**Hand-over after the customer visit: small inspection ROV**

The customer sells underwater equipment from a catalogue to harbours, fish farms, water companies and school marine labs. They want a small tethered inspection ROV that one person can carry to the quay and fly from a console. They expect to sell 200 a year.

**Use**
- Works to 76 m in sea or fresh water, outdoors, at 0 to 50 °C.
- Holds its place in a 1.5 knot current with a short tether out.
- Dives and rises under control, keeps itself upright, and floats up slowly if power fails, in either water.
- The pilot looks at least 70° above and below level and focuses from far off down to 100 mm. The console also shows depth and heading.
- Brings its own dimmable light. Users want to buy replacement lamps in an ordinary shop.
- Bumps sideways into piles at 0.25 m/s without a propeller jamming.
- People will haul it out by the tether: allow 250 N.
- Stands upright on deck.
- Whatever wears where a moving part meets the water must be replaceable on site with hand tools, without taking the housings apart.

**Fits**
- Carry case, inside 360 x 300 x 240 mm, flexible leads folded in.
- No more than 5.5 kg.
- Their existing console and tether: 48 V DC, 8 mm cable, up to 76 m with 2.5 ohm in the power loop, eight-pin wet connector, strain eye beside it. Power, video and data share the cable. The vehicle may draw 185 W at its own end.

**Money and making**
Factory cost of the vehicle should stay under €2,500. The maker is a small machining and assembly shop. Tool money covers five simple moulds that open in one direction, without slides. Nobody there can weld pressure-tight.

**Design reasoning**

**Loads from the quay**

At 76 m the sea presses with 1,025 x 9.81 x 76 = 0.76 MPa. For the current I estimate a drag area of 0.039 m² with a short tether: ½ x 1,025 x 0.77² x 0.039 = 12 N. A sideways bump at 0.25 m/s, with 4.7 kg of vehicle and as much water moving along, carries ½ x 9.4 x 0.25² = 0.29 J. Setting down hard, at 5 g, puts 230 N on the feet.

The tether sets the power. At 5.4 A it loses 13.5 V, which leaves 34.5 V, or 186 W.

**A dry tube with a clear dome at each end**

A flat window would be cheaper, but a camera tilted 70° behind one looks into its rim. A dome centred on the tilt axis keeps the view open. Its retaining ring stands 5 mm ahead of that axis at 43 mm radius, so the sight line is free to 83°.

The same acrylic dome closes the stern, which saves a mould and gives leads and compass room. Each dome stands on the hull's end face and seals round its spigot with an 81 x 2.5 O-ring. Rings and two 4 mm tie rods only keep it in. The thrust on its seat is at most 4.9 kN over 810 mm², or 6 MPa.

The hull is 6061 tube, 90 mm outside, 82 mm bore and 186 mm long. As nobody can weld it tight, pods, cable block and vertical drive stand on milled flats with face O-rings and are drawn against saddles inside. Under those grooves 1.2 mm of wall is left, which gives 0.76 x 43.4 / 1.2 = 27 MPa before stress concentration at the holes.

**Thrusters beside the hull**

Both stern motors could sit inside the hull. Their shafts would then be at most 56 mm apart, and two 94 mm propellers would overlap. So each side gets a turned pod, 80 mm off centre, with a lamp in front and a thruster behind. Hollow M10 studs carry the pod and its leads.

Each stern motor gives 0.19 N m at 1,800 rpm, or 36 W. An ideal 94 mm propeller makes 26 N from that at rest; I count on two thirds, about 17 N. A 50 mm one would make a third less, and power is what the tether rations. At 1.5 knots each must give 6 N, and I estimate more than 9 N. The price is that a propeller, with the vehicle at rest, takes nearly all of its motor's rated torque.

The vertical thruster has a 45 mm propeller in a well through the float, driven with 0.05 N m at 3,200 rpm (17 W), for about 6 N. A bent PET sheet under it leads the wash over the pods.

**Shafts that a user can reseal**

Magnetic couplings need no rubbing seal, but cost two magnet rings and a pressure cup on each of three shafts. The cost aim decides for a seal cartridge: a clear body with two spring-energised PTFE seals and a brass insert that holds oil. It pulls out by hand once nut, propeller and collet are off.

The 4 mm stainless shaft runs in two 684 bearings. Thrust and water pressure, 17 + 10 = 27 N, go through its collar into the wet bearing. A bronze dog joins it to the gearhead, so the two sets of bearings do not fight. Cartridge, collet, dog and bearings are the same on all three shafts.

**Five moulds, four used**

Main dome, lamp dome, propeller guard and float take one mould each. Three kinds of propeller would need three more, so they are sintered in PA12 and pressed onto steel bushes.

The guard is PA6-GF30, with 2.7 mm between blade tips and ring. I estimate 106 N per millimetre of sideways give, so the bump means about 250 N and 2.4 mm.

The float is rotationally moulded HDPE with a 2.5 mm skin, filled with 160 kg/m³ foam. Milled foam blocks would need cutting and coating 200 times a year.

**Upright, and just light**

The float lies high, and steel ballast bars lie in HDPE skids below 31 mm from the floor. The bars have pockets for 27 g trim weights: six in the sea. Two were planned for fresh water, but they leave too little lift there, as the sums below show. The bars sit forward to balance thrusters and guards.

**Camera and light**

The tilting parts weigh about 50 g, at most 20 mm off the axis: 0.01 N m against the servo's 0.08. Gears of 32 and 36 teeth turn 160° of camera travel into 180° at the servo, which is all it has.

A second servo turns the lens ±165° in its 0.5 mm thread, 0.46 mm in all. A steel peg meets the cradle at both ends, so the 0.7 N m that the servo can put on the lens never reaches that thread.

LEDs would draw less than two 20 W halogens, but a sealed LED unit is no shop item. MR11 lamps on GU4 sockets are. They run in series on 24 V.

**Power, heat and leads**

An isolated converter takes 18 to 75 V and makes 24 V. The shafts need 89 W, about 119 W at the motors; lamps take 40 W and electronics about 7 W. That is 166 W of the 170 W that 7.1 A allows, and a limiter holds the total there. The 15 W lost in the converter goes through a milled tray and thermal grease into the hull.

The plugs of all leads from the hull lie at the boards' stern ends and are reached with the stern dome off. A 460 mm whip brings the tether in. Beside it, a 1.5 mm steel wire, only 360 mm long, takes the pull, so the whip stays slack. It ends in a two-legged bridle that meets on the propellers' thrust line, so the tether's drag does not pitch the vehicle.

**Putting it together**

1. Fit studs and lamps to the pods. Press bearings and shafts into the tail cones, screw on the motors, and push the cones into the pods.
2. Bolt pods and cable block to the hull, with the nuts inside.
3. Fit the vertical drive, then the camera from the bow and the tray from the stern.
4. Close with domes, rings, skid plate and tie rods.
5. Add guards, splitter, cartridges and propellers, and leak-test, as the shafts are open until the cartridges are in. Then add the float and trim in a tank.

**Check against the brief**

- **76 m:** to be pressure-tested. At a hole's edge the hull's 27 MPa becomes about 80, against 240 MPa of yield; bending at the thinned flats is still to be worked out, and domes and seals need proof.
- **1.5 knots:** to be tested; estimated thrust exceeds 18 N against 12 N.
- **Dives, stays upright, floats up:** to be tested. I aim for 25 g of lift in the sea; fresh water, with two trim weights, leaves about 20 g less. The 5 g left are too few: from 20 to 30 °C the water's lower density takes some 12 g. Those two weights must come out there, and the float's shrinkage at 76 m has to be worked out. I expect it to float just under 3° stern down.
- **View ±70°:** met, ±80°. Near the ends the ring cuts into the picture's edge, and the servo has no spare travel.
- **Focus to 100 mm:** to be tested; I estimate that it needs 0.21 of the 0.46 mm.
- **Depth and heading:** met, by a pressure sensor and a compass; the compass's error with the motors running is to be tested.
- **Light:** dimming is met. Shop supply is open, as halogen MR11 lamps may no longer be newly put on the EU market; the circuit must be changed to suit LED ones. Their domes need water for cooling. In air even 30 % of the lamps' power may bring the domes to 60 to 70 °C on a 25 °C day and about 93 °C at 50 °C. That can burn a hand, yet the controller still goes on at 30 % there after a check of 20 s. Before release it must put the lamps out instead and bar another check until the domes have cooled, even if it is restarted; how warm 20 s make them, and how long they then take to cool, is to be measured. The price will be no lasting light in air or in the top 0.3 m of water, which the controller takes for air, nor deeper if the depth sensor fails.
- **Bump:** to be tested wet; only 0.3 mm is left, less tolerances and play, so the guard should get a wider ring or stiffer struts. Head-on, the acrylic dome leads the lamp domes by 3 mm and takes the blow; unless a sum shows that it can, it needs a bumper.
- **250 N haul:** to be tested. Pulled straight up, the bridle's lower leg takes it all, and the tow strap sees 250 x 56.5 / 90 = 157 MPa at its step. Pulled down, the upper leg does and bears on the stern dome, and the cable block's tongue sees 250 x 31.5 / 59 = 134 MPa, and more at its sharp inner corner, which needs a radius. The upward pull also brings 320 N on the stern ring, which may slip 0.25 mm and lean on its acrylic dome; the dome's stress from wire and ring must be calculated. The swages need a pull test.
- **Stands on deck:** met, on skids 114 mm apart.
- **Wearing parts:** met for the seals, by the cartridges; missed for a shaft that they have scored, which comes out only with its housing opened. Before release each shaft needs a sleeve under the seals that is itself sealed to the shaft and draws off from the wet end; the friction of the larger seals has to be worked out against the lift motor's 0.05 N m. While a cartridge is out, only shielded bearings keep splashes from the motor. The model still lacks these sleeves.
- **Case:** met, 320 x 268 x 214 mm.
- **5.5 kg:** met. The design figure is 4.2 kg; my sum with ballast and tether plug is nearer 4.7 kg.
- **Console and tether:** not yet shown. The limiter's 170 W and the converter's estimated 15 W make just 185 W, so that loss must be measured and the limiter set by it. The customer must tell us whether the console takes CAN and balanced video.
- **0 to 50 °C:** to be tested.
- **Moulds and welding:** met; four moulds without slides, no welds in the dry housings.
- **€2,500:** not costed; that needs quotes before release. Shared shaft parts, one dome for both ends, sintered propellers and the seal cartridges serve it.

design.py (build123d, millimetres) builds the pieces and their assembly, and ends with product, the parts list, where each made piece names the folder of its shop programs. Part 1 of 3:

FILE: design.py
"""Tethered micro inspection ROV: a dry hull with a tilting camera, two lamp and thruster pods, a vertical thruster, float and ballast skids."""

import functools
import math

from build123d import *


# ---------------------------------------------------------------- main sizes (x to port, y aft, z up)
axis_z = 92  # hull and pods lie at one height
pod_x = 80
well_y = 70  # vertical thruster
post_y = 109  # float post
lead_in = 0.4  # chamfer on ends and mouths
edge_break = 0.2  # on the seams' edges, which a hand meets
seam_w, seam_depth = 0.6, 0.3  # the seams round hull and pods are turned grooves

# hull
hull_d, hull_bore, hull_l, hull_seam = 90, 82, 186, 7
hull_flat = 43.4  # from the axis, under studs and boss
top_flat, side_flat, keel_flat = (30, 173), (36, 104), (120, 164)  # from y to y
dome_groove_d, dome_groove_y, dome_groove_w, hull_mouth = 85.6, 2, 3.3, 0.6  # in the bore, for an O-ring 81 x 2.5 round the dome's spigot
seal_cord, seal_depth, ring_play = 1.5, 1.2, 0.2  # face seals, squeezed a fifth
stud_pitch = 40
pod_studs_y, block_studs_y = 70, 141  # middle of each pair of studs
sensor_y, sensor_h = 42, 6.5  # its port lies in the lee of the splitter
tray_y, tray_screw_pitch, tray_hole, tray_seal = 142, 18, 6.4, 8  # middle of the tray; its screws, their holes and O-rings
stud_hole, stud_seal, boss_hole, boss_seal, seal_groove = 10.2, 12, 16.2, 18, 2  # holes, their O-rings' bores, groove width

# main domes, rings and tie rods
dome_r, dome_wall, dome_flange = 43, 4.5, 4
dome_spigot_d, dome_spigot_l, dome_root, dome_lead = 81.8, 8, 0.6, 1.6
ring_d, ring_bore, ring_t = 96, 86.5, 5
rod_d, rod_circle, rod_angle, lug_r, lug_flank = 4, 51, 30, 6, 35
rod_l, rod_thread = hull_l + 2 * (dome_flange + ring_t + 4), 11
tab_w, tab_screw_x, tab_corner = 38, 9, 5
m3_hole, m4_hole = 3.4, 4.5

# hollow studs and saddles
stud_d, stud_bore, stud_af, stud_short, stud_long = 10, 6, 17, 10.5, 16  # M10 x 1
stud_relief, relief_w = 8.6, 1.5
saddle_l, saddle_w, saddle_face = 72, 22, 34  # the face lies so far from the hull's axis
saddle_screw, saddle_tap = (37.2, 6), 7  # from the hull's axis, and aside so that a driver passes the camera's pivots
pod_saddle_l, pod_saddle_w, pod_saddle_face = 56, 16, 13.8  # the face lies so far from the pod's axis

# pods
pod_d, pod_flat, pod_bore = 52, 24.4, 41
pod_room, pod_room_y, pod_relief, pod_relief_y = 44, 41.8, 45, (107, 149.5)  # the bore widens twice behind the web; the saddle stops on the first step
pod_shoulder_y, pod_seam_y, pod_taper_y, pod_end_y, pod_end_d = 17, 105, 110, 165, 48
web_y, web_t, web_hole, lamp_recess = 28, 4, 6, 39
nose_thread, nose_thread_l, nose_land, nose_groove, nose_groove_y, nose_groove_w = 45, 7, 47, 44, 10, 2.8  # M45 x 1
lamp_skirt_d, lamp_skirt_y, lamp_dome_d, lamp_tip_y, lamp_wall, lamp_seal_d = 54, 8, 51.5, -44, 3.5, 47.2
socket_d, socket_h, socket_pitch = 17, 8, 12  # GU4
pod_collar, block_collar = pod_x - hull_flat - pod_flat, 8.2  # of the studs

# tail cones and guards
cone_y, cone_play, cone_step_y, cone_screw_y, cone_screw_l = 151, 0.1, 157, 160.5, 6  # pushed in; its two screws lie on the wet side of the O-ring
cone_seal_d, cone_pilot_d, cone_groove, cone_groove_y, groove_w = 42.5, 43.5, 40.2, 152.6, 2.1
m3_countersink = 6.72  # ISO 10642
neck_y, neck_root_d, neck_d, cone_end_y = 198, 27, 20, 229
chamber_d, cone_chamber_y = 27, 186
guard_d, guard_bore, guard_y, guard_l, guard_nose = 108, 99.2, 239, 34, 3.5  # the ring ends 5 behind the propeller's nut
strut_w, strut_angle, strut_y = (5, 4.4), 60, (213, 243.5)  # at sleeve and ring
strut_chord = (22, 9)  # along the shaft
sleeve_end_d, sleeve_bore, guard_screw, guard_screw_y, guard_pad = 24, 20.1, 2.5, strut_y[0], 15
neck_groove, neck_groove_w = 17.6, 2.7  # takes the tip of the guard's screw

# shaft line, shared by the three thrusters; depths count from the housing's wet end
shaft_d, tang_w, tang_l, clip_groove, clip_t = 4, 2, 5, 3.2, 0.6
shaft_collar_d, shaft_collar_t = 5, 0.8  # the wet bearing is pressed up to it; it takes ahead thrust and the water's pressure
clip_play = 0.2  # between the dry bearing and the clip
bearing_d, bearing_seat, bearing_w, bearing_way = 9, 8.99, 4, 7.6  # 684 in an N7 seat
seat_d, seat_depth, wet_bearing_depth = 13, 10, 12
cartridge_d, cartridge_head_d, cartridge_l, cartridge_bore = 12.9, 15, 18, 8
cartridge_groove, cartridge_groove_z, cartridge_floor, cartridge_hole = 10.7, 3, 1, 4.6
insert_d, insert_l, insert_waist, insert_land, insert_bore, pinhole, lip_w = 7.95, 9, 5.8, 1.5, 4.2, 0.8, 3
lip_press, oil_d = 0.06, 7.6  # the seals' interference; the oil fills four fifths of the waist, and the air left takes its swelling
retainer_bore, retainer_groove, retainer_groove_w, retainer_t = 6.8, 8.4, 0.5, 0.4  # a lugless retaining ring for an 8 mm bore
retainer_z = cartridge_floor + 2 * lip_w + insert_l
collet_gap, collet_d, collet_taper_l, collet_l, collet_thread, collet_thread_l = 9, 9.5, 12, 24, 6, 8
collet_depth, collet_slit = 12, 0.6
shaft_out = collet_gap + collet_depth  # the collet bottoms on the shaft, clear of the cartridge
hub_d, hub_z, hub_l = 15, 2, 15
bush_d, bush_bore, bush_press, bush_flange_d, bush_flange = 11, 6.3, 0.08, 12.5, 1
stern_prop_d, lift_prop_d, blades, tip_crop = 94, 45, 3, 8  # the stern blades are cropped to broad tips
stern_prop_pitch, lift_prop_pitch, rake, stern_blade_t, lift_blade_t = 57, 45, 8, 4.8, 3.4  # at rest in the water a stern propeller takes its motor's rated torque
dog_d, dog_l, dog_z, dog_slot_w, dog_slot_l, dog_screw_z = 10, 13, 4.5, 2.3, 4.5, 4
tang_z = dog_z + dog_l - dog_slot_l + 0.5  # from the gearhead's face
plate_d, plate_t, plate_spigot, plate_screw_r = 40, 3, 1, 17
gearhead_d, gearhead_pilot, gearhead_screw_r, motor_shaft_l = 26, 12, 10, 12
stern_motor, lift_motor = (21, 26, 57), (18, 22, 32)  # gearhead's length, motor's diameter and length
dog_bore_l = motor_shaft_l - dog_z  # blind, so that the slot has whole flanks
motor_socket, loop_r, loop_turns = 7, 8, 3  # a stern motor's socket, and the coil of its lead that lets the thruster come out

# vertical thruster; heights count from the hull's axis
boss_thread, boss_af, boss_hex_h, boss_foot, boss_top = 16, 24, 8, 35, 64  # M16 x 1
keeper_groove, splitter_t = 18.4, 1
lift_saddle_w, lift_saddle_y, lift_saddle_face, lift_chamber_top = 32, (34, 93), 17, 33
splitter_y, splitter_top, splitter_wing, splitter_angle, splitter_bend, splitter_corner = (28, 108), 12, 76, 19, 10, 6
splitter_play = 0.2  # round the boss, and round the cable block, which keeps it from turning

# cable block
block_w, block_h, block_y, block_corner = 22, 26, (101, 180), 6
block_cable_z, block_cable_d, penetrator_thread, penetrator_l, post_thread, post_h = 16.5, 10, 12, 7, 5, 30
block_z = axis_z + hull_flat + block_collar

# bridle: its legs pass over and under the stern dome, and meet on the propellers' thrust line
eye_d, eye_r, eye_chamfer = 7, 7.5, 1  # in the cable block's tongue and in the tow strap
tongue_t, upper_eye_y, lower_eye_y, bridle_y = 4, 206, 240, 280
strap_t, strap_step, strap_screw_y, strap_hole = 8, 2, (167, 182), 5.5  # the strap steps down to pass under the stern ring's tab
wire_d, thimble_r, thimble_l, thimble_wall, thimble_w, thimble_lead = 1.5, 4.5, 15, 2, 3, (1.9, 1.2)  # each thimble's middle lies so far beyond its eye's bar
sleeve_d, sleeve_l = 4.5, 14

# skids and ballast
skid_x, skid_t, skid_h, skid_y, skid_edge = 57, 13, 42, (-25, 215), 1.5
skid_plate_t, skid_plate_z, skid_plate_y, skid_screw_y = 8, 37, (24, 162), (40, 93, 146)
skid_pocket, skid_pocket_y, skid_pocket_corner, skid_floor = (72, 104), 108, 12, 2
accessory_y, accessory_pitch, accessory_count = 35, 16, 7  # holes for accessories along the keel
accessory_x, accessory_pairs_y = 9, (16, 35, 43, 115, 123, 140, 170)  # and beside it
ballast_t, ballast_h, ballast_y, ballast_top, ballast_play = 8, 29, (-9, 120), 31, 0.3  # well forward, against the weight of thrusters and guards
ballast_screw_y, ballast_screw_l = (-3, 114), 16
weight_w, weight_h, weight_t, weight_corner, weight_play = 24, 24, 6, 3.5, 0.2
weight_y, weights_in = (15, 42, 69, 96), 3  # 27 g each: three a side for the sea, one for fresh water

# camera; the cradle's z is the line of sight
camera_tilt, tilt_range, focus_range = 55, 80, 165
module, tilt_teeth, servo_teeth, lens_teeth, pinion_teeth, pinion_shift, backlash, gear_w = 0.8, 36, 32, 35, 15, 0.3, 0.1, 4
tilt_servo_y = -dome_flange + module * (tilt_teeth + servo_teeth) / 2
focus_x = module * (lens_teeth + pinion_teeth) / 2
tilt_gear_x, tilt_gear_screw_r, focus_gear_z = -19, 9, 17
cradle_x, cradle_side, cradle_back, cradle_half = (-19, 30.3), (5, 4), (-6, -3), 15
gear_room = 2  # the cradle's back stops short of the servo gear, whose teeth its corners pass toward both ends of the tilt
camera_w, camera_z, camera_screw, lens_d = 26, -1, 10, 14  # M12 x 0.5 lens on a board camera
holder_step, spring_d, spring_wire, spring_free, spring_coils = 6, 17, 0.8, 16, 3  # the spring takes the play out of the lens's thread
peg_d, peg_l, peg_r, peg_press = 2, 8, 10.2, 0.03  # hangs from the lens gear, and meets the cradle's finger at both ends of the focus
finger_tip, finger_z, finger_root_w = 9, (11, 16), 10
spline_screw_l = 4
cheek_t, cheek_r, cheek_play, cheek_boss = 3.4, 6, 0.3, 2.2
pin_d, pin_l, pin_thread, pin_thread_l = 3, (10, 4), 2, 3.8  # shoulder screws
pin_insert_d, pin_insert_l = 3, 4  # their heat-set inserts
frame_t, frame_half = 3, 24
tap_pilot, tap_clear = 1.7, 2.4  # for 2.2 tapping screws
servo = dict(l=22.5, w=12, h=22, crown=4, offset=5.5, tab_z=8.5, tab_t=2, pitch=28, spline=4.8)  # both have the case of the 9 g class

# electronics; heights count from the hull's axis, lengths from the middle of the tray
tray_l, tray_ledge, tray_floor, tray_channel = 64, -25.5, -32.5, 37.6
brick_screw_seat, brick_counterbore = -35.5, 6.5
board_w, board_t, board_corner, board_hole, board_holes = 60, 1.6, 2, 3.2, (46, 56)
board_bow, drive_stern, control_stern, tail_y, tail_w = -40, 48, 55, 82, 12  # both end outside the hull's mouth; the compass sits at the tip of the tail
low_standoff, high_standoff = 6, 25
drive_z = tray_ledge + low_standoff
control_z = drive_z + board_t + high_standoff
brick, brick_holes, brick_pitch, brick_rows, brick_pin_l = (36.8, 57.9, 12.7), (26.2, 47.2), 3.81, 50.8, 3.8  # DOSA quarter brick
gap_pad, bridge_y = (10, 36, low_standoff + 1), 4  # a pad on each ledge, under a stern motor's bridge
DRIVE_PLUGS = {"starboard pod": (-21.5, 38.5), "supply": (-4, 33.5), "lift motor": (9.5, 38.5), "port pod": (21.5, 38.5), "link": (-9.5, -35.5)}
CONTROL_PLUGS = {"depth": (-22.5, 49), "tether": (-9.5, 49), "tilt": (4, 49), "focus": (13.5, 49), "camera": (23, 49), "link": (-9.5, -35.5)}

# float
float_wall, float_round = 2.5, 6
FLOAT_ROWS = [
    # y, bow sweep %, crown, shoulder x z, foot x z, ridge x z, edge x top bottom, bay x z, root x z, keel
    (-7, 100, 172, 29, 167, 36, 156, 111, 137, 119, 132, 108, 93, 120, 37, 141, 140),
    (8, 95, 182, 33, 177, 40, 161, 107, 142, 120, 134, 109, 93, 121, 38, 142, 141),
    (30, 60, 201, 40, 196, 47, 168, 93, 157, 121, 138, 112, 91, 127, 40, 147, 148),
    (54, 25, 212, 47, 209, 56, 175, 76, 172, 120, 144, 116, 90, 136, 40, 152, 154),
    (90, 0, 212, 53, 212, 66, 178, 82, 174, 117, 149, 120, 88, 140, 40, 154, 156),
    (135, 0, 212, 48, 212, 59, 177, 78, 170, 103, 154, 128, 76, 142, 38, 154, 156),
    (168, 0, 212, 43, 212, 53, 179, 64, 172, 79, 160, 138, 55, 147, 34, 155, 157),
    (188, 0, 212, 40, 212, 46, 193, 48, 183, 50, 174, 151, 30, 157, 20, 160, 160),
    (226, 0, 212, 33, 212, 36, 198, 37, 193, 39, 188, 165, 20, 168, 13, 169, 169),
    (242, 0, 211, 18, 211, 20, 200, 20, 196, 22, 192, 173, 11, 174, 7, 174, 174),
]
well_d, well_round = 58, 2.5
well_draft, core_z = 3, 185  # the well narrows from both mouths to where the mould's cores meet
trough = dict(floor=206, y0=74, r0=31, y1=208, r1=23.5, lean=0.6)
pocket = dict(floor=200, y0=85, r0=16, y1=post_y + 1, r1=11, lean=0.5)
channel = dict(floor=block_z + block_h, y0=88, r0=12, y1=236, r1=11.5, lean=0.1)  # over the cable block
disc_y, disc_d, disc_h, disc_edge = (145, 208), 47, 5.5, 1.2
pour_hole, spigot_play = 24, 0.1
stern_plug_z, stern_plug_d, stern_plug_h, foam_vent = 193, 24, 2, 12
post_hole, vent_hole, vent_x, vent_y, tube_draft = 11, 4, 76, 109, 2
kiss_w = 6  # where the walls of well and post tube melt together

plug_at, plug_turn, plug_d, plug_l, tether_socket_l = (126, 457), -39, 22, 80, 80
sleeve_at = (209, 354, 16)  # where the strain wire's loop begins

AFT, FORE = Rot(-90, 0, 180), Rot(90, 0, 0)  # a piece's z runs aft or forward, its y up
PORT, STARBOARD, DOWN = Rot(0, 90, 0), Rot(0, -90, 0), Rot(180, 0, 0)
BASE = (Align.CENTER, Align.CENTER, Align.MIN)


# ---------------------------------------------------------------- sketches that several pieces share
def lathe_section(points):
    """Half section about z from (diameter, z) corners; a third number is the radius of the arc that leads to that corner."""
    flat = [(p[0] / 2, p[1], *p[2:]) for p in points]
    with BuildSketch(Plane.XZ) as section:
        with BuildLine():
            for a, b in zip(flat, flat[1:] + flat[:1]):
                if len(b) > 2:
                    RadiusArc(a[:2], b[:2], b[2])
                elif a[:2] != b:
                    Line(a[:2], b)
        make_face()
    return section.sketch


def hexagon(across_flats, z=0):
    with BuildSketch(Plane.XY.offset(z)) as sketch:
        RegularPolygon(across_flats / 2, 6, major_radius=False)
    return sketch.sketch


def gear_outline(teeth, shift=0.0):
    """Involute spur teeth, 20 degrees, with a gap on +x."""
    pitch_r, angle = module * teeth / 2, math.radians(20)
    base_r, root_r, tip_r = pitch_r * math.cos(angle), pitch_r + module * (shift - 1.25), pitch_r + module * (shift + 1)
    involute = lambda a: math.tan(a) - a
    thick = module * (math.pi / 2 + 2 * shift * math.tan(angle)) - backlash
    half = lambda r: thick / 2 / pitch_r + involute(angle) - involute(math.acos(min(base_r / r, 1)))
    polar = lambda r, a: (r * math.cos(a), r * math.sin(a))
    radii, step = [root_r + (tip_r - root_r) * k / 5 for k in range(6)], 2 * math.pi / teeth
    with BuildSketch() as sketch:
        with BuildLine():
            for middle in ((k + 0.5) * step for k in range(teeth)):
                Spline(*[polar(r, middle - half(r)) for r in radii])
                Line(polar(tip_r, middle - half(tip_r)), polar(tip_r, middle + half(tip_r)))
                Spline(*[polar(r, middle + half(r)) for r in radii[::-1]])
                Line(polar(root_r, middle + half(root_r)), polar(root_r, middle + step - half(root_r)))
        make_face()
    return sketch.sketch


def drill(at, along, d, depth):
    """A round bar, or the room of a hole, from a point along a direction."""
    with BuildSketch(Plane(at, z_dir=along), mode=Mode.PRIVATE) as mouth:
        Circle(d / 2)
    return Solid.extrude(mouth.sketch.face(), Vector(along).normalized() * depth)


def tapped(at, along, d, pitch, thread, depth):
    """The room of a blind tapped hole: the thread, the core hole beyond it and the drill's point."""
    core = d - pitch
    section = lathe_section([(0, 0), (d, 0), (d, thread), (core, thread), (core, depth), (0, depth + 0.3 * core)])
    return Plane(at, z_dir=along).location * Solid.revolve(section.face(), 360, Axis.Z)


def face_groove(at, inward, ring_bore):
    """The room of an O-ring's groove in a flat face; the ring lies against its inner wall, as the water presses from outside."""
    inner = ring_bore - ring_play
    section = lathe_section([(inner, 0), (inner + 2 * seal_groove, 0), (inner + 2 * seal_groove, seal_depth), (inner, seal_depth)])
    return Plane(at, z_dir=inward).location * Solid.revolve(section.face(), 360, Axis.Z)


def box(x, y, z):
    return Solid.make_box(x[1] - x[0], y[1] - y[0], z[1] - z[0], Plane((x[0], y[0], z[0])))


def seam(d, z):
    """The room of a fine groove round a tube, with both edges broken."""
    flank = [(d - 2 * seam_depth, seam_w / 2), (d - 2 * edge_break, seam_w / 2), (d + 2 * edge_break, seam_w / 2 + 2 * edge_break)]
    return Solid.revolve(lathe_section([*[(x, z - half) for x, half in flank], *[(x, z + half) for x, half in flank[::-1]]]).face(), 360, Axis.Z)


def pair(middle, pitch):
    return middle - pitch / 2, middle + pitch / 2


# ---------------------------------------------------------------- hull
HULL_PORTS = {  # the way that each flat looks: (y, hole, O-ring)
    (0, 1, 0): [(sensor_y, stud_hole, stud_seal), (well_y, boss_hole, boss_seal), *[(y, stud_hole, stud_seal) for y in pair(block_studs_y, stud_pitch)]],
    (1, 0, 0): [(y, stud_hole, stud_seal) for y in pair(pod_studs_y, stud_pitch)],
    (-1, 0, 0): [(y, stud_hole, stud_seal) for y in pair(pod_studs_y, stud_pitch)],
    (0, -1, 0): [(y, tray_hole, tray_seal) for y in pair(tray_y, tray_screw_pitch)],
}
HULL_END = [(hull_bore, dome_groove_y + dome_groove_w), (dome_groove_d, dome_groove_y + dome_groove_w), (dome_groove_d, dome_groove_y), (hull_bore, dome_groove_y),
            (hull_bore, hull_mouth), (hull_bore + 2 * hull_mouth, 0), (hull_d - 2 * lead_in, 0), (hull_d, lead_in)]


def make_hull():
    with BuildPart() as hull:
        revolve(lathe_section([*HULL_END, *[(d, hull_l - y) for d, y in HULL_END[::-1]]]), Axis.Z)
        add([seam(hull_d, y) for y in (hull_seam, hull_l - hull_seam)], mode=Mode.SUBTRACT)
        flats = [box((-20, 20), (hull_flat, 50), top_flat), box((-20, 20), (-50, -hull_flat), keel_flat), box((hull_flat, 50), (-20, 20), side_flat), box((-50, -hull_flat), (-20, 20), side_flat)]
        add(flats, mode=Mode.SUBTRACT)
        for way, ports in HULL_PORTS.items():
            for y, hole, seal in ports:
                mouth = Vector(way) * hull_flat + Vector(0, 0, y)
                add([drill(mouth, -Vector(way), hole, 8), face_groove(mouth, -Vector(way), seal)], mode=Mode.SUBTRACT)
    return hull.part


DOME_SPIGOT = [(dome_spigot_d - 1.2, -dome_spigot_l), (dome_spigot_d, dome_lead - dome_spigot_l), (dome_spigot_d, -dome_root), (dome_spigot_d + 2 * dome_root, 0, dome_root), (hull_d, 0)]


def dome_section(spigot):
    inner_r = dome_r - dome_wall
    return lathe_section([(2 * inner_r + 0.3, spigot[0][1]), *spigot, (hull_d, dome_flange), (2 * dome_r, dome_flange), (0, dome_flange + dome_r, -dome_r),
                          (0, dome_flange + inner_r), (2 * inner_r, dome_flange, inner_r)])


def make_main_dome():
    """Its wall stands on the hull's end face. It seals round its spigot, so that the rings only keep it in."""
    with BuildPart() as dome:
        revolve(dome_section(DOME_SPIGOT), Axis.Z)
    return dome.part


def dome_ring_outline():
    tab_l = axis_z - skid_plate_z + 5
    sin, cos = math.sin(math.radians(lug_flank)), math.cos(math.radians(lug_flank))
    with BuildSketch() as outline:
        Circle(ring_d / 2)
        with PolarLocations(rod_circle, 2, rod_angle):
            Circle(lug_r)
            Polygon((lug_r * sin, -lug_r * cos), (lug_r * sin, lug_r * cos), (lug_r * sin - 16 * cos, lug_r * cos + 16 * sin), (lug_r * sin - 16 * cos, -lug_r * cos - 16 * sin), align=None)
        Rectangle(tab_w, tab_l, align=(Align.CENTER, Align.MAX))
        fillet(outline.vertices().group_by(Axis.Y)[0], tab_corner)
        Circle(ring_bore / 2, mode=Mode.SUBTRACT)
        with PolarLocations(rod_circle, 2, rod_angle):
            Circle(m4_hole / 2, mode=Mode.SUBTRACT)
        with Locations([(x, skid_plate_z - axis_z) for x in (-tab_screw_x, tab_screw_x)]):
            Circle(m4_hole / 2, mode=Mode.SUBTRACT)
    return outline.sketch


def make_dome_ring():
    with BuildPart() as ring:
        extrude(dome_ring_outline(), ring_t)
    return ring.part


def make_tie_rod():
    with BuildPart() as rod:
        Cylinder(rod_d / 2, rod_l, align=BASE)
        chamfer(rod.edges().filter_by(GeomType.CIRCLE), lead_in)
    return rod.part


STUD_LONG = [(stud_d - 1.2, -stud_long), (stud_d, 0.6 - stud_long), (stud_d, 0)]


def stud_short_end(collar):
    top = collar + stud_short
    return [(stud_relief, collar), (stud_relief, collar + relief_w), (stud_d, collar + relief_w), (stud_d, top - 0.6), (stud_d - 1.2, top)]


def hollow_stud(collar):
    """Its collar stands on the hull and carries a pod or the cable block; the leads run through it."""
    with BuildPart() as stud:
        extrude(hexagon(stud_af), collar)
        revolve(lathe_section([(0, -stud_long), *STUD_LONG, *stud_short_end(collar), (0, collar + stud_short)]), Axis.Z)
        Hole(stud_bore / 2)
        chamfer(stud.edges().filter_by(GeomType.CIRCLE).group_by(SortBy.RADIUS)[0], lead_in)
    return stud.part


def make_pod_stud():
    return hollow_stud(pod_collar)


def make_block_stud():
    return hollow_stud(block_collar)


def saddle_blank(width, face, y, bore=hull_bore):
    """A bar along y whose back fits a tube's bore."""
    with BuildPart() as blank:
        with BuildSketch(Plane.XZ.offset(-y[1])):
            Circle(bore / 2)
            with Locations((0, face)):
                Rectangle(width, bore, align=(Align.CENTER, Align.MIN), mode=Mode.INTERSECT)
        extrude(amount=y[1] - y[0])
    return blank.part


SADDLE_TAPS = [((-s * saddle_screw[1], s * saddle_l / 2, saddle_screw[0]), (0, -s, 0)) for s in (-1, 1)]
FRAME_SCREWS = [(s * saddle_screw[0], -s * saddle_screw[1]) for s in (1, -1)]  # x, z


def make_saddle():
    """Gives the stud nuts a flat seat; either end takes a screw of the camera frame."""
    with BuildPart() as saddle:
        add(saddle_blank(saddle_w, saddle_face, pair(0, saddle_l)))
        with Locations([(0, y, saddle_face) for y in pair(0, stud_pitch)]):
            Hole(stud_hole / 2)
        add([tapped(at, along, 3, 0.5, saddle_tap, saddle_tap + 2) for at, along in SADDLE_TAPS], mode=Mode.SUBTRACT)
    return saddle.part


def make_pod_saddle():
    """The nut of both studs, inside a pod's thin wall."""
    with BuildPart() as saddle:
        add(saddle_blank(pod_saddle_w, pod_saddle_face, pair(0, pod_saddle_l), pod_room))
        with Locations([(0, y, pod_saddle_face) for y in pair(0, stud_pitch)]):
            Hole(stud_d / 2)
    return saddle.part


def make_motor_saddle():
    """The nut of boss and depth sensor; the vertical motor hangs under it."""
    up, down, top = (0, 0, 1), (0, 0, -1), hull_bore / 2
    with BuildPart() as saddle:
        add(saddle_blank(lift_saddle_w, lift_saddle_face, [y - well_y for y in lift_saddle_y]))
        Hole(boss_thread / 2)
        add(drill((0, 0, lift_saddle_face), up, chamber_d, lift_chamber_top - lift_saddle_face), mode=Mode.SUBTRACT)
        add(tapped((0, sensor_y - well_y, top), down, stud_d, 1, 12, 30), mode=Mode.SUBTRACT)
        add([tapped((0, y, lift_saddle_face), up, 3, 0.5, 7, 9) for y in (-plate_screw_r, plate_screw_r)], mode=Mode.SUBTRACT)
    return saddle.part


def eye(y, z):
    """The room of a thimble's hole between two heights, chamfered at both mouths."""
    (low, high), mouth = z, eye_d + 2 * eye_chamfer
    section = lathe_section([(0, low), (mouth, low), (eye_d, low + eye_chamfer), (eye_d, high - eye_chamfer), (mouth, high), (0, high)])
    return Pos(0, y, 0) * Solid.revolve(section.face(), 360, Axis.Z)


def block_outline():
    """With the tongue, whose flanks run from the block's stern corners to the round of its eye."""
    (fore, aft), half = block_y, block_w / 2
    a = math.acos(eye_r / math.hypot(half, upper_eye_y - aft)) - math.atan2(upper_eye_y - aft, half)
    x, y = eye_r * math.cos(a), upper_eye_y + eye_r * math.sin(a)
    with BuildSketch() as outline:
        with BuildLine():
            Polyline((-x, y), (-half, aft), (-half, fore), (half, fore), (half, aft), (x, y))
            ThreePointArc((x, y), (0, upper_eye_y + eye_r), (-x, y))
        make_face()
        fillet(outline.vertices().group_by(Axis.Y)[0], block_corner)
    return outline.sketch


def make_cable_block():
    """Takes the whip's gland, and under it the bridle's upper leg."""
    up, down, forward = (0, 0, 1), (0, 0, -1), (0, -1, 0)
    studs = pair(block_studs_y, stud_pitch)
    with BuildPart() as block:
        extrude(block_outline(), block_h)
        add([box(pair(0, block_w), (block_y[1], upper_eye_y + eye_r), (tongue_t, block_h)), eye(upper_eye_y, (0, tongue_t))], mode=Mode.SUBTRACT)
        for y in studs:
            add([tapped((0, y, 0), up, stud_d, 1, stud_short + 2, block_cable_z), face_groove((0, y, 0), up, stud_seal)], mode=Mode.SUBTRACT)
        mouth = (0, block_y[1], block_cable_z)
        add(tapped(mouth, forward, block_cable_d, 0, 1, block_y[1] - studs[0]), mode=Mode.SUBTRACT)
        add(tapped(mouth, forward, penetrator_thread, 1, penetrator_l + 1.5, penetrator_l + 3.5), mode=Mode.SUBTRACT)
        add(tapped((0, post_y, block_h), down, post_thread, 0.8, 10, 13), mode=Mode.SUBTRACT)
    return block.part


# ---------------------------------------------------------------- pods
NOSE = [(nose_thread - 1.2, 0), (nose_thread, 0.6), (nose_thread, nose_thread_l + 1.5), (nose_land - 1, nose_thread_l + 1.5), (nose_land, nose_thread_l + 2), (nose_land, nose_groove_y),
        (nose_groove, nose_groove_y), (nose_groove, nose_groove_y + nose_groove_w), (nose_land, nose_groove_y + nose_groove_w), (nose_land, pod_shoulder_y),
        (pod_d - 2 * lead_in, pod_shoulder_y), (pod_d, pod_shoulder_y + lead_in)]
pod_curve = ((pod_end_y - edge_break - pod_taper_y) ** 2 + ((pod_d - pod_end_d) / 2) ** 2) / (pod_d - pod_end_d)
POD_TAIL = [(pod_d, pod_taper_y), (pod_end_d, pod_end_y - edge_break, -pod_curve), (pod_end_d - 2 * edge_break, pod_end_y)]
POD_MOUTH = [(cone_pilot_d + 0.8, pod_end_y), (cone_pilot_d, pod_end_y - 1.2), (cone_pilot_d, cone_step_y), (cone_seal_d, cone_step_y - 1.4), (cone_seal_d, pod_relief_y[1])]
POD_ROOM = [(pod_relief, pod_relief_y[1]), (pod_relief, pod_relief_y[0]), (pod_room, pod_relief_y[0]), (pod_room, pod_room_y), (pod_bore, pod_room_y), (pod_bore, web_y + web_t)]
cone_screw_r = pod_d / 2 - (cone_screw_y - pod_taper_y) ** 2 / (2 * pod_curve)  # the pod's skin there


def make_pod_tube():
    inboard = (-1, 0, 0)
    with BuildPart() as pod:
        revolve(lathe_section([(lamp_recess, 0), *NOSE, *POD_TAIL, *POD_MOUTH, *POD_ROOM, (web_hole, web_y + web_t), (web_hole, web_y), (lamp_recess, web_y)]), Axis.Z)
        add(seam(pod_d, pod_seam_y), mode=Mode.SUBTRACT)
        with Locations([Plane((0, s * cone_screw_r, cone_screw_y), z_dir=(0, s, 0)) for s in (-1, 1)]):
            CounterSinkHole(m3_hole / 2, m3_countersink / 2, cone_screw_l, 90)
        add(box((pod_flat, pod_d), (-20, 20), side_flat), mode=Mode.SUBTRACT)
        for y in pair(pod_studs_y, stud_pitch):
            add([drill((pod_flat, 0, y), inboard, stud_hole, 8), face_groove((pod_flat, 0, y), inboard, stud_seal)], mode=Mode.SUBTRACT)
        add([drill((0, y, web_y), (0, 0, 1), 2, web_t) for y in pair(0, socket_pitch)], mode=Mode.SUBTRACT)
    return pod.part


def bullet(d, tip_y, wall=0.0):
    """The lamp dome's nose as two arcs, from the tip to its full diameter at y = 0."""
    tip_r = 16
    run, rise = -tip_y - tip_r, d / 2 - tip_r
    flank_r = tip_r + (run ** 2 + rise ** 2) / (2 * rise)
    sine = run / (flank_r - tip_r)
    return [(0, tip_y + wall), (2 * (tip_r - wall) * math.sqrt(1 - sine ** 2), tip_y + tip_r - (tip_r - wall) * sine, wall - tip_r), (d - 2 * wall, 0, wall - flank_r)]


def lamp_dome_section(bore):
    """With the corners of its bore, from the rim forward."""
    tip, knee, full = bullet(lamp_dome_d, lamp_tip_y, lamp_wall + 0.25)
    return lathe_section([*bullet(lamp_dome_d, lamp_tip_y), (lamp_dome_d + 0.4, lamp_skirt_y - 1), (lamp_skirt_d - 0.3, lamp_skirt_y), (lamp_skirt_d, pod_shoulder_y),
                          *bore, full[:2], (*knee[:2], -full[2]), (*tip, -knee[2])])


LAMP_BORE = [(lamp_seal_d + 0.8, pod_shoulder_y), (lamp_seal_d, pod_shoulder_y - 1.2), (lamp_seal_d, nose_thread_l - 1), (nose_thread, nose_thread_l - 1), (nose_thread, 0)]


def make_lamp_dome():
    with BuildPart() as dome:
        revolve(lamp_dome_section(LAMP_BORE), Axis.Z)
    return dome.part


def wet_end(z):
    """The bore of tail cone and boss, from the wet end at z inward: cartridge seat, room for the shaft's collar, bearing seat."""
    bearing = z - wet_bearing_depth
    return [(seat_d + 0.8, z), (seat_d, z - 1.2), (seat_d, bearing), (bearing_d + 0.6, bearing), (bearing_seat, bearing - 0.3), (bearing_seat, bearing - bearing_w), (bearing_way, bearing - bearing_w)]


def dry_end(z):
    return [(bearing_way, z + bearing_w), (bearing_seat, z + bearing_w), (bearing_seat, z + 0.3), (bearing_d + 0.6, z)]


cone_land, cone_pilot = cone_seal_d - cone_play, cone_pilot_d - cone_play
CONE_SPIGOT = [(cone_land - 2 * lead_in, cone_y), (cone_land, cone_y + lead_in), (cone_land, cone_groove_y), (cone_groove, cone_groove_y), (cone_groove, cone_groove_y + groove_w),
               (cone_land, cone_groove_y + groove_w), (cone_land, cone_step_y), (cone_pilot, cone_step_y + 0.5), (cone_pilot, pod_end_y),
               (pod_end_d - 2 * edge_break, pod_end_y), (pod_end_d, pod_end_y + edge_break)]
CONE_TAPS = [((x, 0, cone_y), (0, 0, 1), 7, 9) for x in (-plate_screw_r, plate_screw_r)] + [((0, s * cone_pilot / 2, cone_screw_y), (0, -s, 0), 4.5, 5.5) for s in (-1, 1)]
neck_groove_y = pair(guard_screw_y, neck_groove_w)
CONE_TAIL = [(neck_root_d, neck_y, -90), (neck_d, neck_y), (neck_d, neck_groove_y[0]), (neck_groove, neck_groove_y[0]), (neck_groove, neck_groove_y[1]), (neck_d, neck_groove_y[1]),
             (neck_d, cone_end_y - lead_in), (neck_d - 2 * lead_in, cone_end_y)]


def make_tail_cone():
    with BuildPart() as cone:
        revolve(lathe_section([*CONE_SPIGOT, *CONE_TAIL, *wet_end(cone_end_y), *dry_end(cone_chamber_y), (chamber_d, cone_chamber_y), (chamber_d, cone_y + lead_in), (chamber_d + 2 * lead_in, cone_y)]), Axis.Z)
        add([tapped(at, along, 3, 0.5, thread_l, depth) for at, along, thread_l, depth in CONE_TAPS], mode=Mode.SUBTRACT)
    return cone.part


def guard_blank(bore):
    """Sleeve, ring and four struts, drafted from the struts' middles; with the sleeve's bore at bow and stern."""
    end, slope = guard_y + guard_l, 2 * (strut_y[1] - strut_y[0]) / (guard_bore - neck_root_d)
    with BuildPart(mode=Mode.PRIVATE) as strut:
        for r, width, chord in zip((sleeve_bore / 2 + 1, guard_bore / 2 + 1.5), strut_w, strut_chord):
            with BuildSketch(Plane((r, 0, strut_y[0] + slope * (r - neck_root_d / 2)), x_dir=(0, 0, 1), z_dir=(1, 0, 0))):
                Ellipse(chord / 2, width / 2)
        loft()
    with BuildPart() as guard:
        revolve(lathe_section([(bore[0], neck_y), (neck_root_d - 0.3, neck_y), (neck_root_d, strut_y[0]), (sleeve_end_d, cone_end_y), (bore[1], cone_end_y)]), Axis.Z)
        revolve(lathe_section([(guard_bore + 2, guard_y), (guard_d, guard_y + guard_nose, -3.6), (guard_d - 3.6, end, -240), (guard_bore + 0.6, end), (guard_bore, strut_y[1])]), Axis.Z)
        with PolarLocations(0, 4):
            add(strut.part)
        for rise, draft in ((-4, 0.3), (0, 0), (4, 0.3)):
            with BuildSketch(Plane.XY.offset(strut_y[0] + rise).rotated((0, 0, -45))):
                with Locations((guard_pad - 2, 0)):
                    RectangleRounded(4 - draft, 6 - draft, 1)
        loft(ruled=True)
    return guard.part


def make_guard():
    with BuildPart() as guard:
        add(guard_blank((sleeve_bore, sleeve_bore)))
        add(drill((0, 0, guard_screw_y), (1, -1, 0), guard_screw, neck_d), mode=Mode.SUBTRACT)
    return guard.part


# ---------------------------------------------------------------- shaft line
def shaft_sizes(wet, dry, face):
    """Length of a shaft and the places of its clip and its collar from the tang's end, between a housing's wet end, its dry bearing and the gearhead's face."""
    start = face + tang_z
    return wet + shaft_out - start, dry - start - clip_play - clip_t / 2, wet - wet_bearing_depth - start


STERN_LINE = (cone_end_y, cone_chamber_y, cone_y - plate_t)
LIFT_LINE = (boss_top, boss_foot, lift_saddle_face - plate_t)


def shaft(length, clip_z, collar_z):
    with BuildPart() as bar:
        Cylinder(shaft_d / 2, length, align=BASE)
        chamfer(bar.edges().filter_by(GeomType.CIRCLE), lead_in)
        with Locations((0, 0, collar_z)):
            Cylinder(shaft_collar_d / 2, shaft_collar_t, align=BASE)
        low, high = pair(clip_z, clip_t + 0.05)
        revolve(lathe_section([(clip_groove, low), (shaft_d + 1, low), (shaft_d + 1, high), (clip_groove, high)]), Axis.Z, mode=Mode.SUBTRACT)
        with Locations([(0, y, 0) for y in pair(0, tang_w + shaft_d)]):
            Box(2 * shaft_d, shaft_d, tang_l, align=BASE, mode=Mode.SUBTRACT)
    return bar.part


def make_stern_shaft():
    return shaft(*shaft_sizes(*STERN_LINE))


def make_lift_shaft():
    return shaft(*shaft_sizes(*LIFT_LINE))


def make_drive_dog():
    """Bottoms on the motor's shaft, on whose flat it is set; its slot takes the propeller shaft's tang."""
    with BuildPart() as dog:
        Cylinder(dog_d / 2, dog_l, align=BASE)
        chamfer(dog.edges().filter_by(GeomType.CIRCLE), lead_in)
        Cylinder(shaft_d / 2, dog_bore_l, align=BASE, mode=Mode.SUBTRACT)
        with Locations((0, 0, dog_l - dog_slot_l)):
            Box(dog_d, dog_slot_w, dog_slot_l, align=BASE, mode=Mode.SUBTRACT)
        add(drill((0, 0, dog_screw_z), (0, 1, 0), 3, dog_d), mode=Mode.SUBTRACT)
    return dog.part


PLATE_RIM = [(plate_d, 0), (plate_d, plate_t), (chamber_d - 0.1, plate_t), (chamber_d - 0.1, plate_t + plate_spigot - 0.3), (chamber_d - 0.7, plate_t + plate_spigot)]


def make_motor_plate():
    with BuildPart() as plate:
        revolve(lathe_section([(gearhead_pilot + 0.05, 0), *PLATE_RIM, (gearhead_pilot + 0.05, plate_t + plate_spigot)]), Axis.Z)
        with PolarLocations(gearhead_screw_r, 2):
            Hole(m3_hole / 2)
        with PolarLocations(plate_screw_r, 2, 90):
            Hole(m3_hole / 2)
    return plate.part


hex_top = hull_flat + boss_hex_h
keeper_z = hex_top + splitter_t + 0.1
BOSS_NECK = [(neck_d, hex_top), (neck_d, keeper_z), (keeper_groove, keeper_z), (keeper_groove, keeper_z + 1.6), (neck_d, keeper_z + 1.6), (neck_d, boss_top - lead_in), (neck_d - 2 * lead_in, boss_top)]


def make_boss():
    with BuildPart() as boss:
        extrude(hexagon(boss_af, hull_flat), boss_hex_h)
        revolve(lathe_section([(0, boss_foot), (boss_thread - 1.2, boss_foot), (boss_thread, boss_foot + 0.6), (boss_thread, hex_top), *BOSS_NECK, (0, boss_top)]), Axis.Z)
        revolve(lathe_section([(0, boss_top), *wet_end(boss_top), *dry_end(boss_foot), (0, boss_foot)]), Axis.Z, mode=Mode.SUBTRACT)
    return boss.part


CARTRIDGE = [(cartridge_d - 0.8, 0), (cartridge_d, lead_in), (cartridge_d, cartridge_groove_z), (cartridge_groove, cartridge_groove_z), (cartridge_groove, cartridge_groove_z + groove_w),
             (cartridge_d, cartridge_groove_z + groove_w), (cartridge_d, seat_depth), (cartridge_head_d, seat_depth), (cartridge_head_d, cartridge_l - lead_in), (cartridge_head_d - 0.8, cartridge_l)]


CARTRIDGE_BORE = [(cartridge_bore + 0.6, cartridge_l), (cartridge_bore, cartridge_l - 0.3), (cartridge_bore, cartridge_floor), (cartridge_hole, cartridge_floor)]


def make_cartridge_body():
    """The water presses seals and insert against its floor; a ring in its mouth keeps them in."""
    with BuildPart() as body:
        revolve(lathe_section([(cartridge_hole, 0), *CARTRIDGE, *CARTRIDGE_BORE]), Axis.Z)
        with Locations((0, 0, retainer_z)):
            Cylinder(retainer_groove / 2, retainer_groove_w, align=BASE, mode=Mode.SUBTRACT)
    return body.part


def make_cartridge_insert():
    """Lies between the two seals. Its waist is filled with silicone oil through the pinhole, which then feeds it to the shaft."""
    d = insert_d
    with BuildPart() as insert:
        revolve(lathe_section([(insert_bore, 0), (d, 0), (d, insert_land), (insert_waist, insert_land), (insert_waist, insert_l - insert_land), (d, insert_l - insert_land),
                               (d, insert_l - 0.3), (d - 0.6, insert_l), (insert_bore, insert_l)]), Axis.Z)
        add(drill((0, 0, insert_l / 2), (0, -1, 0), pinhole, d), mode=Mode.SUBTRACT)
    return insert.part


COLLET = [(collet_d, 0), (collet_thread, collet_taper_l), (collet_thread, collet_l - 0.6), (collet_thread - 1.2, collet_l)]


def make_collet():
    with BuildPart() as collet:
        revolve(lathe_section([(0, 0), *COLLET, (0, collet_l)]), Axis.Z)
        Cylinder(shaft_d / 2, collet_depth, align=BASE, mode=Mode.SUBTRACT)
        Box(2 * collet_d, collet_slit, collet_taper_l, align=BASE, mode=Mode.SUBTRACT)
    return collet.part


collet_taper = (collet_d - collet_thread) / collet_taper_l
nut_z = hub_z + hub_l + bush_flange
BUSH = [(bush_d - 2 * lead_in, hub_z), (bush_d, hub_z + lead_in), (bush_d, nut_z - bush_flange), (bush_flange_d, nut_z - bush_flange), (bush_flange_d, nut_z)]
BUSH_TAPER = [(collet_d - collet_taper * hub_z, hub_z), (bush_bore, (collet_d - bush_bore) / collet_taper)]


def make_hub_bush():
    """Knurled into a propeller. The nut draws the collet into its taper, so that no plastic is clamped."""
    with BuildPart() as bush:
        revolve(lathe_section([*BUSH, (bush_bore, nut_z), *BUSH_TAPER[::-1]]), Axis.Z)
    return bush.part


BLADE = [(0, 0.24, 1), (0.2, 0.4, 0.9), (0.45, 0.8, 0.68), (0.75, 1, 0.5), (1, 0.7, 0.42), (1, 0.05, 0.4)]  # poles: share of the span, chord / radius, share of the root's thickness


def blade(d, pitch, root_t, crop):
    """A screw surface with the same section on back and face, as it works both ways."""
    root, tip = hub_d / 2 - 2.5, d / 2 + crop

    def poles(side, share, chord, thick):
        r, a, b = root + share * (tip - root), side * max(chord * d / 4, 1), side * thick * root_t / 2
        plane = Plane((r, 0, hub_z + hub_l / 2 + (r - root) * math.tan(math.radians(rake))), x_dir=(0, 2 * math.pi * r, pitch), z_dir=(1, 0, 0))
        flat = [plane.from_local_coords((u * a, v * b, 0)) for u, v in ((1, 0), (1, 0.9), (0, 1.25), (-1, 0.9), (-1, 0))]
        return flat if share == 0 or chord == BLADE[-1][1] else [Vector(r * math.cos(p.Y / r), r * math.sin(p.Y / r), p.Z) for p in flat]

    nets = [[poles(side, *row) for row in BLADE] for side in (1, -1)]
    ends = [Face(Wire([Edge.make_bezier(*net[k]) for net in nets])) for k in (0, -1)]
    return Solid(Shell([Face.make_bezier_surface(net) for net in nets] + ends))


def propeller(d, pitch, root_t, crop=0):
    with BuildPart() as prop:
        with Locations((0, 0, hub_z)):
            Cylinder(hub_d / 2, hub_l, align=BASE)
        fillet(prop.edges().filter_by(GeomType.CIRCLE), 0.8)
        with PolarLocations(0, blades, 60):
            add(blade(d, pitch, root_t, crop))
        if crop:
            Cylinder(d / 2, 2 * hub_l, align=BASE, mode=Mode.INTERSECT)
        Hole((bush_d - bush_press) / 2)
    return prop.part


def make_port_propeller():
    return propeller(stern_prop_d, stern_prop_pitch, stern_blade_t, tip_crop)


def make_starboard_propeller():
    port = make_port_propeller()
    with BuildPart() as prop:
        mirror(port, Plane.XZ)
    return prop.part


def make_lift_propeller():
    return propeller(lift_prop_d, lift_prop_pitch, lift_blade_t)


def splitter_cutouts():
    with BuildSketch() as cutouts:
        with Locations((0, well_y)):
            Circle(neck_d / 2 + splitter_play)
        with Locations((0, sum(block_y) / 2)):
            RectangleRounded(block_w + 2 * splitter_play, block_y[1] - block_y[0] + 2 * splitter_play, block_corner)
    return cutouts.sketch


def make_splitter():
    """A clear gable that leads the vertical thruster's wash over the pods, and keeps it off the depth sensor."""
    a = math.radians(splitter_angle)
    on_bend = lambda r: (splitter_top + r * math.sin(a), r * math.cos(a) - splitter_bend)
    at_tip = lambda p: (p[0] + splitter_wing * math.cos(a), p[1] - splitter_wing * math.sin(a))
    under, over = on_bend(splitter_bend), on_bend(splitter_bend + splitter_t)
    with BuildPart() as splitter:
        with BuildSketch(Plane.XZ.offset(-splitter_y[1])):
            with BuildLine():
                Polyline((splitter_top, splitter_t), (-splitter_top, splitter_t))
                Polyline((splitter_top, 0), (-splitter_top, 0))
                for s in (1, -1):
                    side = lambda p: (s * p[0], p[1])
                    RadiusArc(side((splitter_top, 0)), side(under), s * splitter_bend)
                    RadiusArc(side((splitter_top, splitter_t)), side(over), s * (splitter_bend + splitter_t))
                    Polyline(side(under), side(at_tip(under)), side(at_tip(over)), side(over))
            make_face()
        extrude(amount=splitter_y[1] - splitter_y[0], dir=(0, -1, 0))
        fillet([e for e in splitter.edges() if e.length < 1.1 * splitter_t and abs(e.center().X) > splitter_wing], splitter_corner)
        extrude(splitter_cutouts(), splitter_t, mode=Mode.SUBTRACT)
    return splitter.part


# ---------------------------------------------------------------- skids
skid_inside = skid_x - skid_t / 2
plate_ends = (-dome_flange, hull_l + dome_flange)


def skid_plate_outline(ends=plate_ends):
    (front, back), (fore, aft), tongue = ends, skid_plate_y, tab_w / 2 - 2
    half = [(tongue, front), (tongue, plate_ends[0] + 12), (skid_inside, fore), (skid_inside, aft), (tongue, plate_ends[1] - 12), (tongue, back)]
    with BuildSketch() as outline:
        Polygon(*half, *[(-x, y) for x, y in half[::-1]], align=None)
        fillet([v for v in outline.vertices() if front < v.Y < back], 8)
    return outline.sketch


def skid_plate_pocket():
    with BuildSketch(Plane.XY.offset(skid_plate_t / 2)) as hollow:
        with Locations((0, skid_pocket_y)):
            RectangleRounded(*skid_pocket, skid_pocket_corner)
    return hollow.sketch


PLATE_TAPS = [((x, y, 0), (0, way, 0)) for y, way in zip(plate_ends, (1, -1)) for x in (-tab_screw_x, tab_screw_x)] + [((s * skid_inside, y, 0), (-s, 0, 0)) for s in (-1, 1) for y in skid_screw_y]

ACCESSORY_HOLES = [(0, accessory_y + k * accessory_pitch) for k in range(accessory_count)] + [(x, y) for y in accessory_pairs_y for x in (-accessory_x, accessory_x)]


def make_skid_plate():
    with BuildPart() as plate:
        extrude(skid_plate_outline(), skid_plate_t / 2, both=True)
        extrude(skid_plate_pocket(), skid_floor - skid_plate_t, mode=Mode.SUBTRACT)
        add([tapped(at, along, 4, 0.7, 9, 12) for at, along in PLATE_TAPS], mode=Mode.SUBTRACT)
        with Locations(ACCESSORY_HOLES):
            Hole(m3_hole / 2)
        with Locations([(0, y) for y in strap_screw_y]):
            Hole(5 / 2)
    return plate.part


strap_y = (strap_screw_y[0] - eye_r, lower_eye_y + eye_r)
strap_step_y, strap_z = plate_ends[1] - 1, skid_plate_z - skid_plate_t / 2 - strap_t


def strap_outline():
    with BuildSketch() as outline:
        with Locations((0, sum(strap_y) / 2)):
            SlotOverall(strap_y[1] - strap_y[0], 2 * eye_r, rotation=90)
    return outline.sketch


def make_tow_strap():
    """Screwed under the skid plate; it holds the bridle's lower leg behind the stern dome."""
    arm_t = strap_t - strap_step
    with BuildPart() as strap:
        extrude(strap_outline(), strap_t)
        add([box((-eye_r, eye_r), (strap_step_y, strap_y[1]), (arm_t, strap_t)), eye(lower_eye_y, (0, arm_t))], mode=Mode.SUBTRACT)
        with Locations([(0, y) for y in strap_screw_y]):
            Hole(strap_hole / 2)
    return strap.part


def skid_outline():
    with BuildSketch() as outline:
        with Locations((sum(skid_y) / 2, skid_h / 2)):
            SlotOverall(skid_y[1] - skid_y[0], skid_h)
    return outline.sketch


def make_skid():
    """The same piece on both sides; its x runs along the vehicle, its y up."""
    slot_w = ballast_t + 2 * ballast_play
    with BuildPart() as skid:
        extrude(skid_outline(), skid_t / 2, both=True)
        fillet(skid.faces().filter_by(Plane.XY).edges(), skid_edge)
        with Locations([(y, skid_plate_z) for y in skid_screw_y]):
            Hole(m4_hole / 2)
        with BuildSketch(Plane.XZ.offset(-ballast_top)):
            with Locations((sum(ballast_y) / 2, 0)):
                SlotCenterToCenter(ballast_y[1] - ballast_y[0], slot_w)
        extrude(amount=ballast_top, mode=Mode.SUBTRACT)
        add([drill((y, ballast_top, 0), (0, 1, 0), m4_hole, skid_h) for y in ballast_screw_y], mode=Mode.SUBTRACT)
    return skid.part


def ballast_outline():
    with BuildSketch() as outline:
        with Locations((sum(ballast_y) / 2, ballast_top - ballast_h / 2)):
            RectangleRounded(ballast_y[1] - ballast_y[0], ballast_h, 2)
    return outline.sketch


ballast_middle, pocket_depth = ballast_top - ballast_h / 2, weight_t + weight_play


def weight_pockets():
    with BuildSketch(Plane.XY.offset(ballast_t / 2)) as pockets:
        with Locations([(y, ballast_middle) for y in weight_y]):
            RectangleRounded(weight_w + 2 * weight_play, weight_h + 2 * weight_play, weight_corner)
    return pockets.sketch


def make_ballast_bar():
    """The trim weights lie in its pockets, which the wall of the skid's slot shuts."""
    with BuildPart() as bar:
        extrude(ballast_outline(), ballast_t / 2, both=True)
        extrude(weight_pockets(), -pocket_depth, mode=Mode.SUBTRACT)
        add([tapped((y, ballast_top, 0), (0, -1, 0), 4, 0.7, 8, 11) for y in ballast_screw_y], mode=Mode.SUBTRACT)
    return bar.part


def make_trim_weight():
    with BuildPart() as weight:
        with BuildSketch():
            RectangleRounded(weight_w, weight_h, weight_corner)
        extrude(amount=weight_t)
    return weight.part


# ---------------------------------------------------------------- camera
def spur_gear(teeth, bore, shift=0.0, screws=0):
    with BuildPart() as gear:
        extrude(gear_outline(teeth, shift), gear_w)
        Hole(bore / 2)
        if screws:
            with PolarLocations(tilt_gear_screw_r, screws):
                Hole(tap_clear / 2)
    return gear.part


GEARS = {"tilt": (tilt_teeth, pin_d), "servo": (servo_teeth, servo["spline"] - 0.06), "lens": (lens_teeth, lens_d - 0.08, -pinion_shift), "focus": (pinion_teeth, servo["spline"] - 0.06, pinion_shift)}


def make_tilt_gear():
    return spur_gear(*GEARS["tilt"], screws=2)


def make_servo_gear():
    return spur_gear(*GEARS["servo"])


def make_lens_gear():
    with BuildPart() as gear:
        add(spur_gear(*GEARS["lens"]))
        with Locations((peg_r, 0)):
            Hole((peg_d - peg_press) / 2)
    return gear.part


def make_focus_pinion():
    return spur_gear(*GEARS["focus"])


SERVO_SCREWS = pair(-servo["offset"], servo["pitch"])  # along the case, from the output shaft
focus_top = focus_gear_z - 0.5  # the crown of the focus servo's case
focus_seat = focus_top - servo["tab_z"] - servo["tab_t"]
CAMERA_SCREWS = [(camera_screw, camera_screw), (-camera_screw, -camera_screw)]
pin_run, post_w = pin_d + 0.08, 4.6
spring_l = focus_gear_z - camera_z - holder_step
finger_w = 2 * peg_r * math.sin(math.radians(focus_range)) - peg_d


def make_cradle():
    (left, right), (back, floor), down = cradle_x, cradle_back, (0, 0, -1)
    plate_x, case_y = (right - cradle_side[1], right), pair(-servo["offset"], servo["pitch"] - post_w)
    case_x, tail = pair(focus_x, 2 * (plate_x[0] - focus_x)), case_y[0] - post_w
    with BuildPart() as cradle:
        add([box((left + gear_room, right), (-cradle_half, cradle_half), cradle_back), box((case_x[0] - 3, right), (tail, 0), cradle_back)])
        add([box(plate_x, (-cradle_half - 1, cradle_half - 1), (back, focus_gear_z - 1)), box(plate_x, (tail, 0), (back, focus_seat))])
        with BuildSketch(Plane.YZ.offset(left)):
            Circle(tilt_gear_screw_r + 3)
            with Locations((0, back)):
                Rectangle(2 * cradle_half, 2 * cradle_half, align=(Align.CENTER, Align.MIN), mode=Mode.INTERSECT)
        extrude(amount=cradle_side[0])
        add([box((left, left + cradle_side[0]), pair(0, finger_root_w), (0, finger_z[1])), box((left, -finger_tip), pair(0, finger_w), finger_z)])
        with GridLocations(2 * camera_screw, 2 * camera_screw, 2, 2), Locations((0, 0, floor)):
            Cylinder(2.5, camera_z - floor, align=BASE)
        add([box((focus_x - 3, right), pair(y, post_w), (back, focus_seat)) for y in SERVO_SCREWS])
        add([box(case_x, case_y, cradle_back), drill((0, 0, floor), down, 12, floor - back)], mode=Mode.SUBTRACT)
        add([drill((focus_x, y, focus_seat), down, tap_pilot, 7) for y in SERVO_SCREWS], mode=Mode.SUBTRACT)
        add([drill((x, y, camera_z), down, tap_pilot, 7) for x, y in CAMERA_SCREWS], mode=Mode.SUBTRACT)
        add([drill((left, y, 0), (1, 0, 0), tap_pilot, cradle_side[0]) for y in pair(0, 2 * tilt_gear_screw_r)], mode=Mode.SUBTRACT)
        add([drill((x, 0, 0), (way, 0, 0), pin_insert_d, wall) for x, way, wall in zip(cradle_x, (1, -1), cradle_side)], mode=Mode.SUBTRACT)
    return cradle.part


def make_focus_spring():
    with BuildPart() as spring:
        Cylinder(spring_d / 2, spring_l, align=BASE)
        Hole(spring_d / 2 - spring_wire)
    return spring.part


frame_back = pod_studs_y - saddle_l / 2
cheek_x = (tilt_gear_x - gear_w - cheek_play - cheek_boss - cheek_t, cradle_x[1] + cheek_play)
tilt_top = tilt_gear_x + 0.5  # the crown of the tilt servo's case
tilt_seat = tilt_top + servo["tab_z"]


def make_camera_frame():
    """Its y runs aft, its origin lies on the hull's axis."""
    wall, screws = (frame_back - frame_t, frame_back), SERVO_SCREWS
    with BuildPart() as frame:
        with BuildSketch(Plane.XZ.offset(-frame_back)):
            Circle(hull_bore / 2 - 0.4)
            Rectangle(hull_bore, 2 * frame_half, mode=Mode.INTERSECT)
            with Locations(FRAME_SCREWS):
                Circle(m3_hole / 2, mode=Mode.SUBTRACT)
            with Locations((tilt_gear_x - gear_w / 2 + 0.7, 0)):
                Rectangle(gear_w + 2, 25, mode=Mode.SUBTRACT)
            with Locations((18, 0)):
                RectangleRounded(16, 34, 5, mode=Mode.SUBTRACT)
        extrude(amount=frame_t)
        for x in cheek_x:
            with BuildSketch(Plane.YZ.offset(x)):
                Polygon((-dome_flange, -cheek_r), (wall[0], -14), (wall[0], 14), (-dome_flange, cheek_r), align=None)
                with Locations((-dome_flange, 0)):
                    Circle(cheek_r)
            extrude(amount=cheek_t)
        add(drill((cheek_x[0] + cheek_t, -dome_flange, 0), (1, 0, 0), 5.8, cheek_boss))
        add(drill((cheek_x[0], -dome_flange, 0), (1, 0, 0), pin_run, hull_bore), mode=Mode.SUBTRACT)
        add(drill((cheek_x[1], tilt_servo_y, screws[1]), (1, 0, 0), 6, cheek_t), mode=Mode.SUBTRACT)
        add([box((tilt_seat - 6, tilt_seat), (tilt_servo_y - 3.5, wall[0]), pair(z, 5)) for z in screws])
        add([drill((tilt_seat, tilt_servo_y, z), (-1, 0, 0), tap_pilot, 6) for z in screws], mode=Mode.SUBTRACT)
    return frame.part


# ---------------------------------------------------------------- electronics
BOARD_HOLES = [(x, y) for x in pair(0, board_holes[0]) for y in pair(0, board_holes[1])]
BRICK_HOLES = [(x, y) for x in pair(0, brick_holes[0]) for y in pair(0, brick_holes[1])]
# x, y, diameter of pins 1 to 8: plus in, enable, minus in; minus out, minus sense, trim, plus sense, plus out
BRICK_PINS = [(k * brick_pitch, brick_rows / 2, 1) for k in (-2, 0, 2)] + [(k * brick_pitch, -brick_rows / 2, 1.5 if abs(k) == 2 else 1) for k in (2, 1, 0, -1, -2)]
pin_hole_play = 0.3


def make_tray():
    """Its back has the bore's radius and is screwed down on it in thermal grease, which leads the heat of converter and bridges to the water. Its z points at the keel."""
    ledge, floor, seat = -tray_ledge, -tray_floor, -brick_screw_seat
    with BuildPart() as tray:
        add(saddle_blank(board_w, ledge, pair(0, tray_l)))
        add(box(pair(0, tray_channel), pair(0, tray_l), (ledge, floor)), mode=Mode.SUBTRACT)
        for places, d in ((BOARD_HOLES, 3), (BRICK_HOLES, m3_hole), ([(0, y) for y in pair(0, tray_screw_pitch)], 6)):
            with Locations([(x, y, floor) for x, y in places]):
                Hole(d / 2)
        with Locations([(x, y, seat) for x, y in BRICK_HOLES]):
            Cylinder(brick_counterbore / 2, hull_bore / 2 - seat, align=BASE, mode=Mode.SUBTRACT)
    return tray.part


def board_outline(*stern):
    """From the corners of its stern on the port side."""
    half = [(board_w / 2, board_bow), *stern]
    with BuildSketch() as outline:
        Polygon(*half, *[(-x, y) for x, y in half[::-1]], align=None)
        fillet(outline.vertices(), board_corner)
        with Locations(BOARD_HOLES):
            Circle(board_hole / 2, mode=Mode.SUBTRACT)
    return outline.sketch


def drive_outline():
    return board_outline((board_w / 2, drive_stern))


def control_outline():
    return board_outline((board_w / 2, control_stern), (tail_w / 2, tail_y))


def make_drive_board():
    with BuildPart() as board:
        extrude(drive_outline(), board_t)
        for x, y, d in BRICK_PINS:
            with Locations((x, y)):
                Hole((d + pin_hole_play) / 2)
    return board.part


def make_control_board():
    with BuildPart() as board:
        extrude(control_outline(), board_t)
    return board.part


# ---------------------------------------------------------------- float
def float_rib(row):
    """Poles across the port half, from crown to keel: five for each rounded corner, shared at the middle of each flank."""
    y, bow, crown, sx, sz, fx, fz, rx, rz, ex, top, low, bx, bz, ux, uz, keel = row
    flat = [(-sx / 2, crown), (sx / 2, crown), (sx, sz), (fx, fz), (rx, rz), (ex - 1, top), (ex, low), (bx, bz), (ux, uz), (0.75 * ux, keel), (0.35 * ux, keel), (-0.35 * ux, keel)]
    sweep = lambda x: bow / 100 * (0.003 * x * x if x < 35 else 0.23 * x + 2)
    corners = [Vector(x, y + sweep(abs(x)), z) for x, z in flat]
    poles = []
    for a, b, c in zip(corners, corners[1:], corners[2:]):
        sharp = min(1 + (a - b).normalized().dot((c - b).normalized()), 1.3) ** 2  # the sharper a corner, the more is taken off it
        before, after = (leg * min(float_round * (1 + 0.3 * sharp) / leg.length, 0.27 + 0.04 * sharp) for leg in (a - b, c - b))
        poles += [(a + b) / 2, b + before, b + (before + after) * 0.22 * sharp, b + after]
    return poles + [(corners[-2] + corners[-1]) / 2]
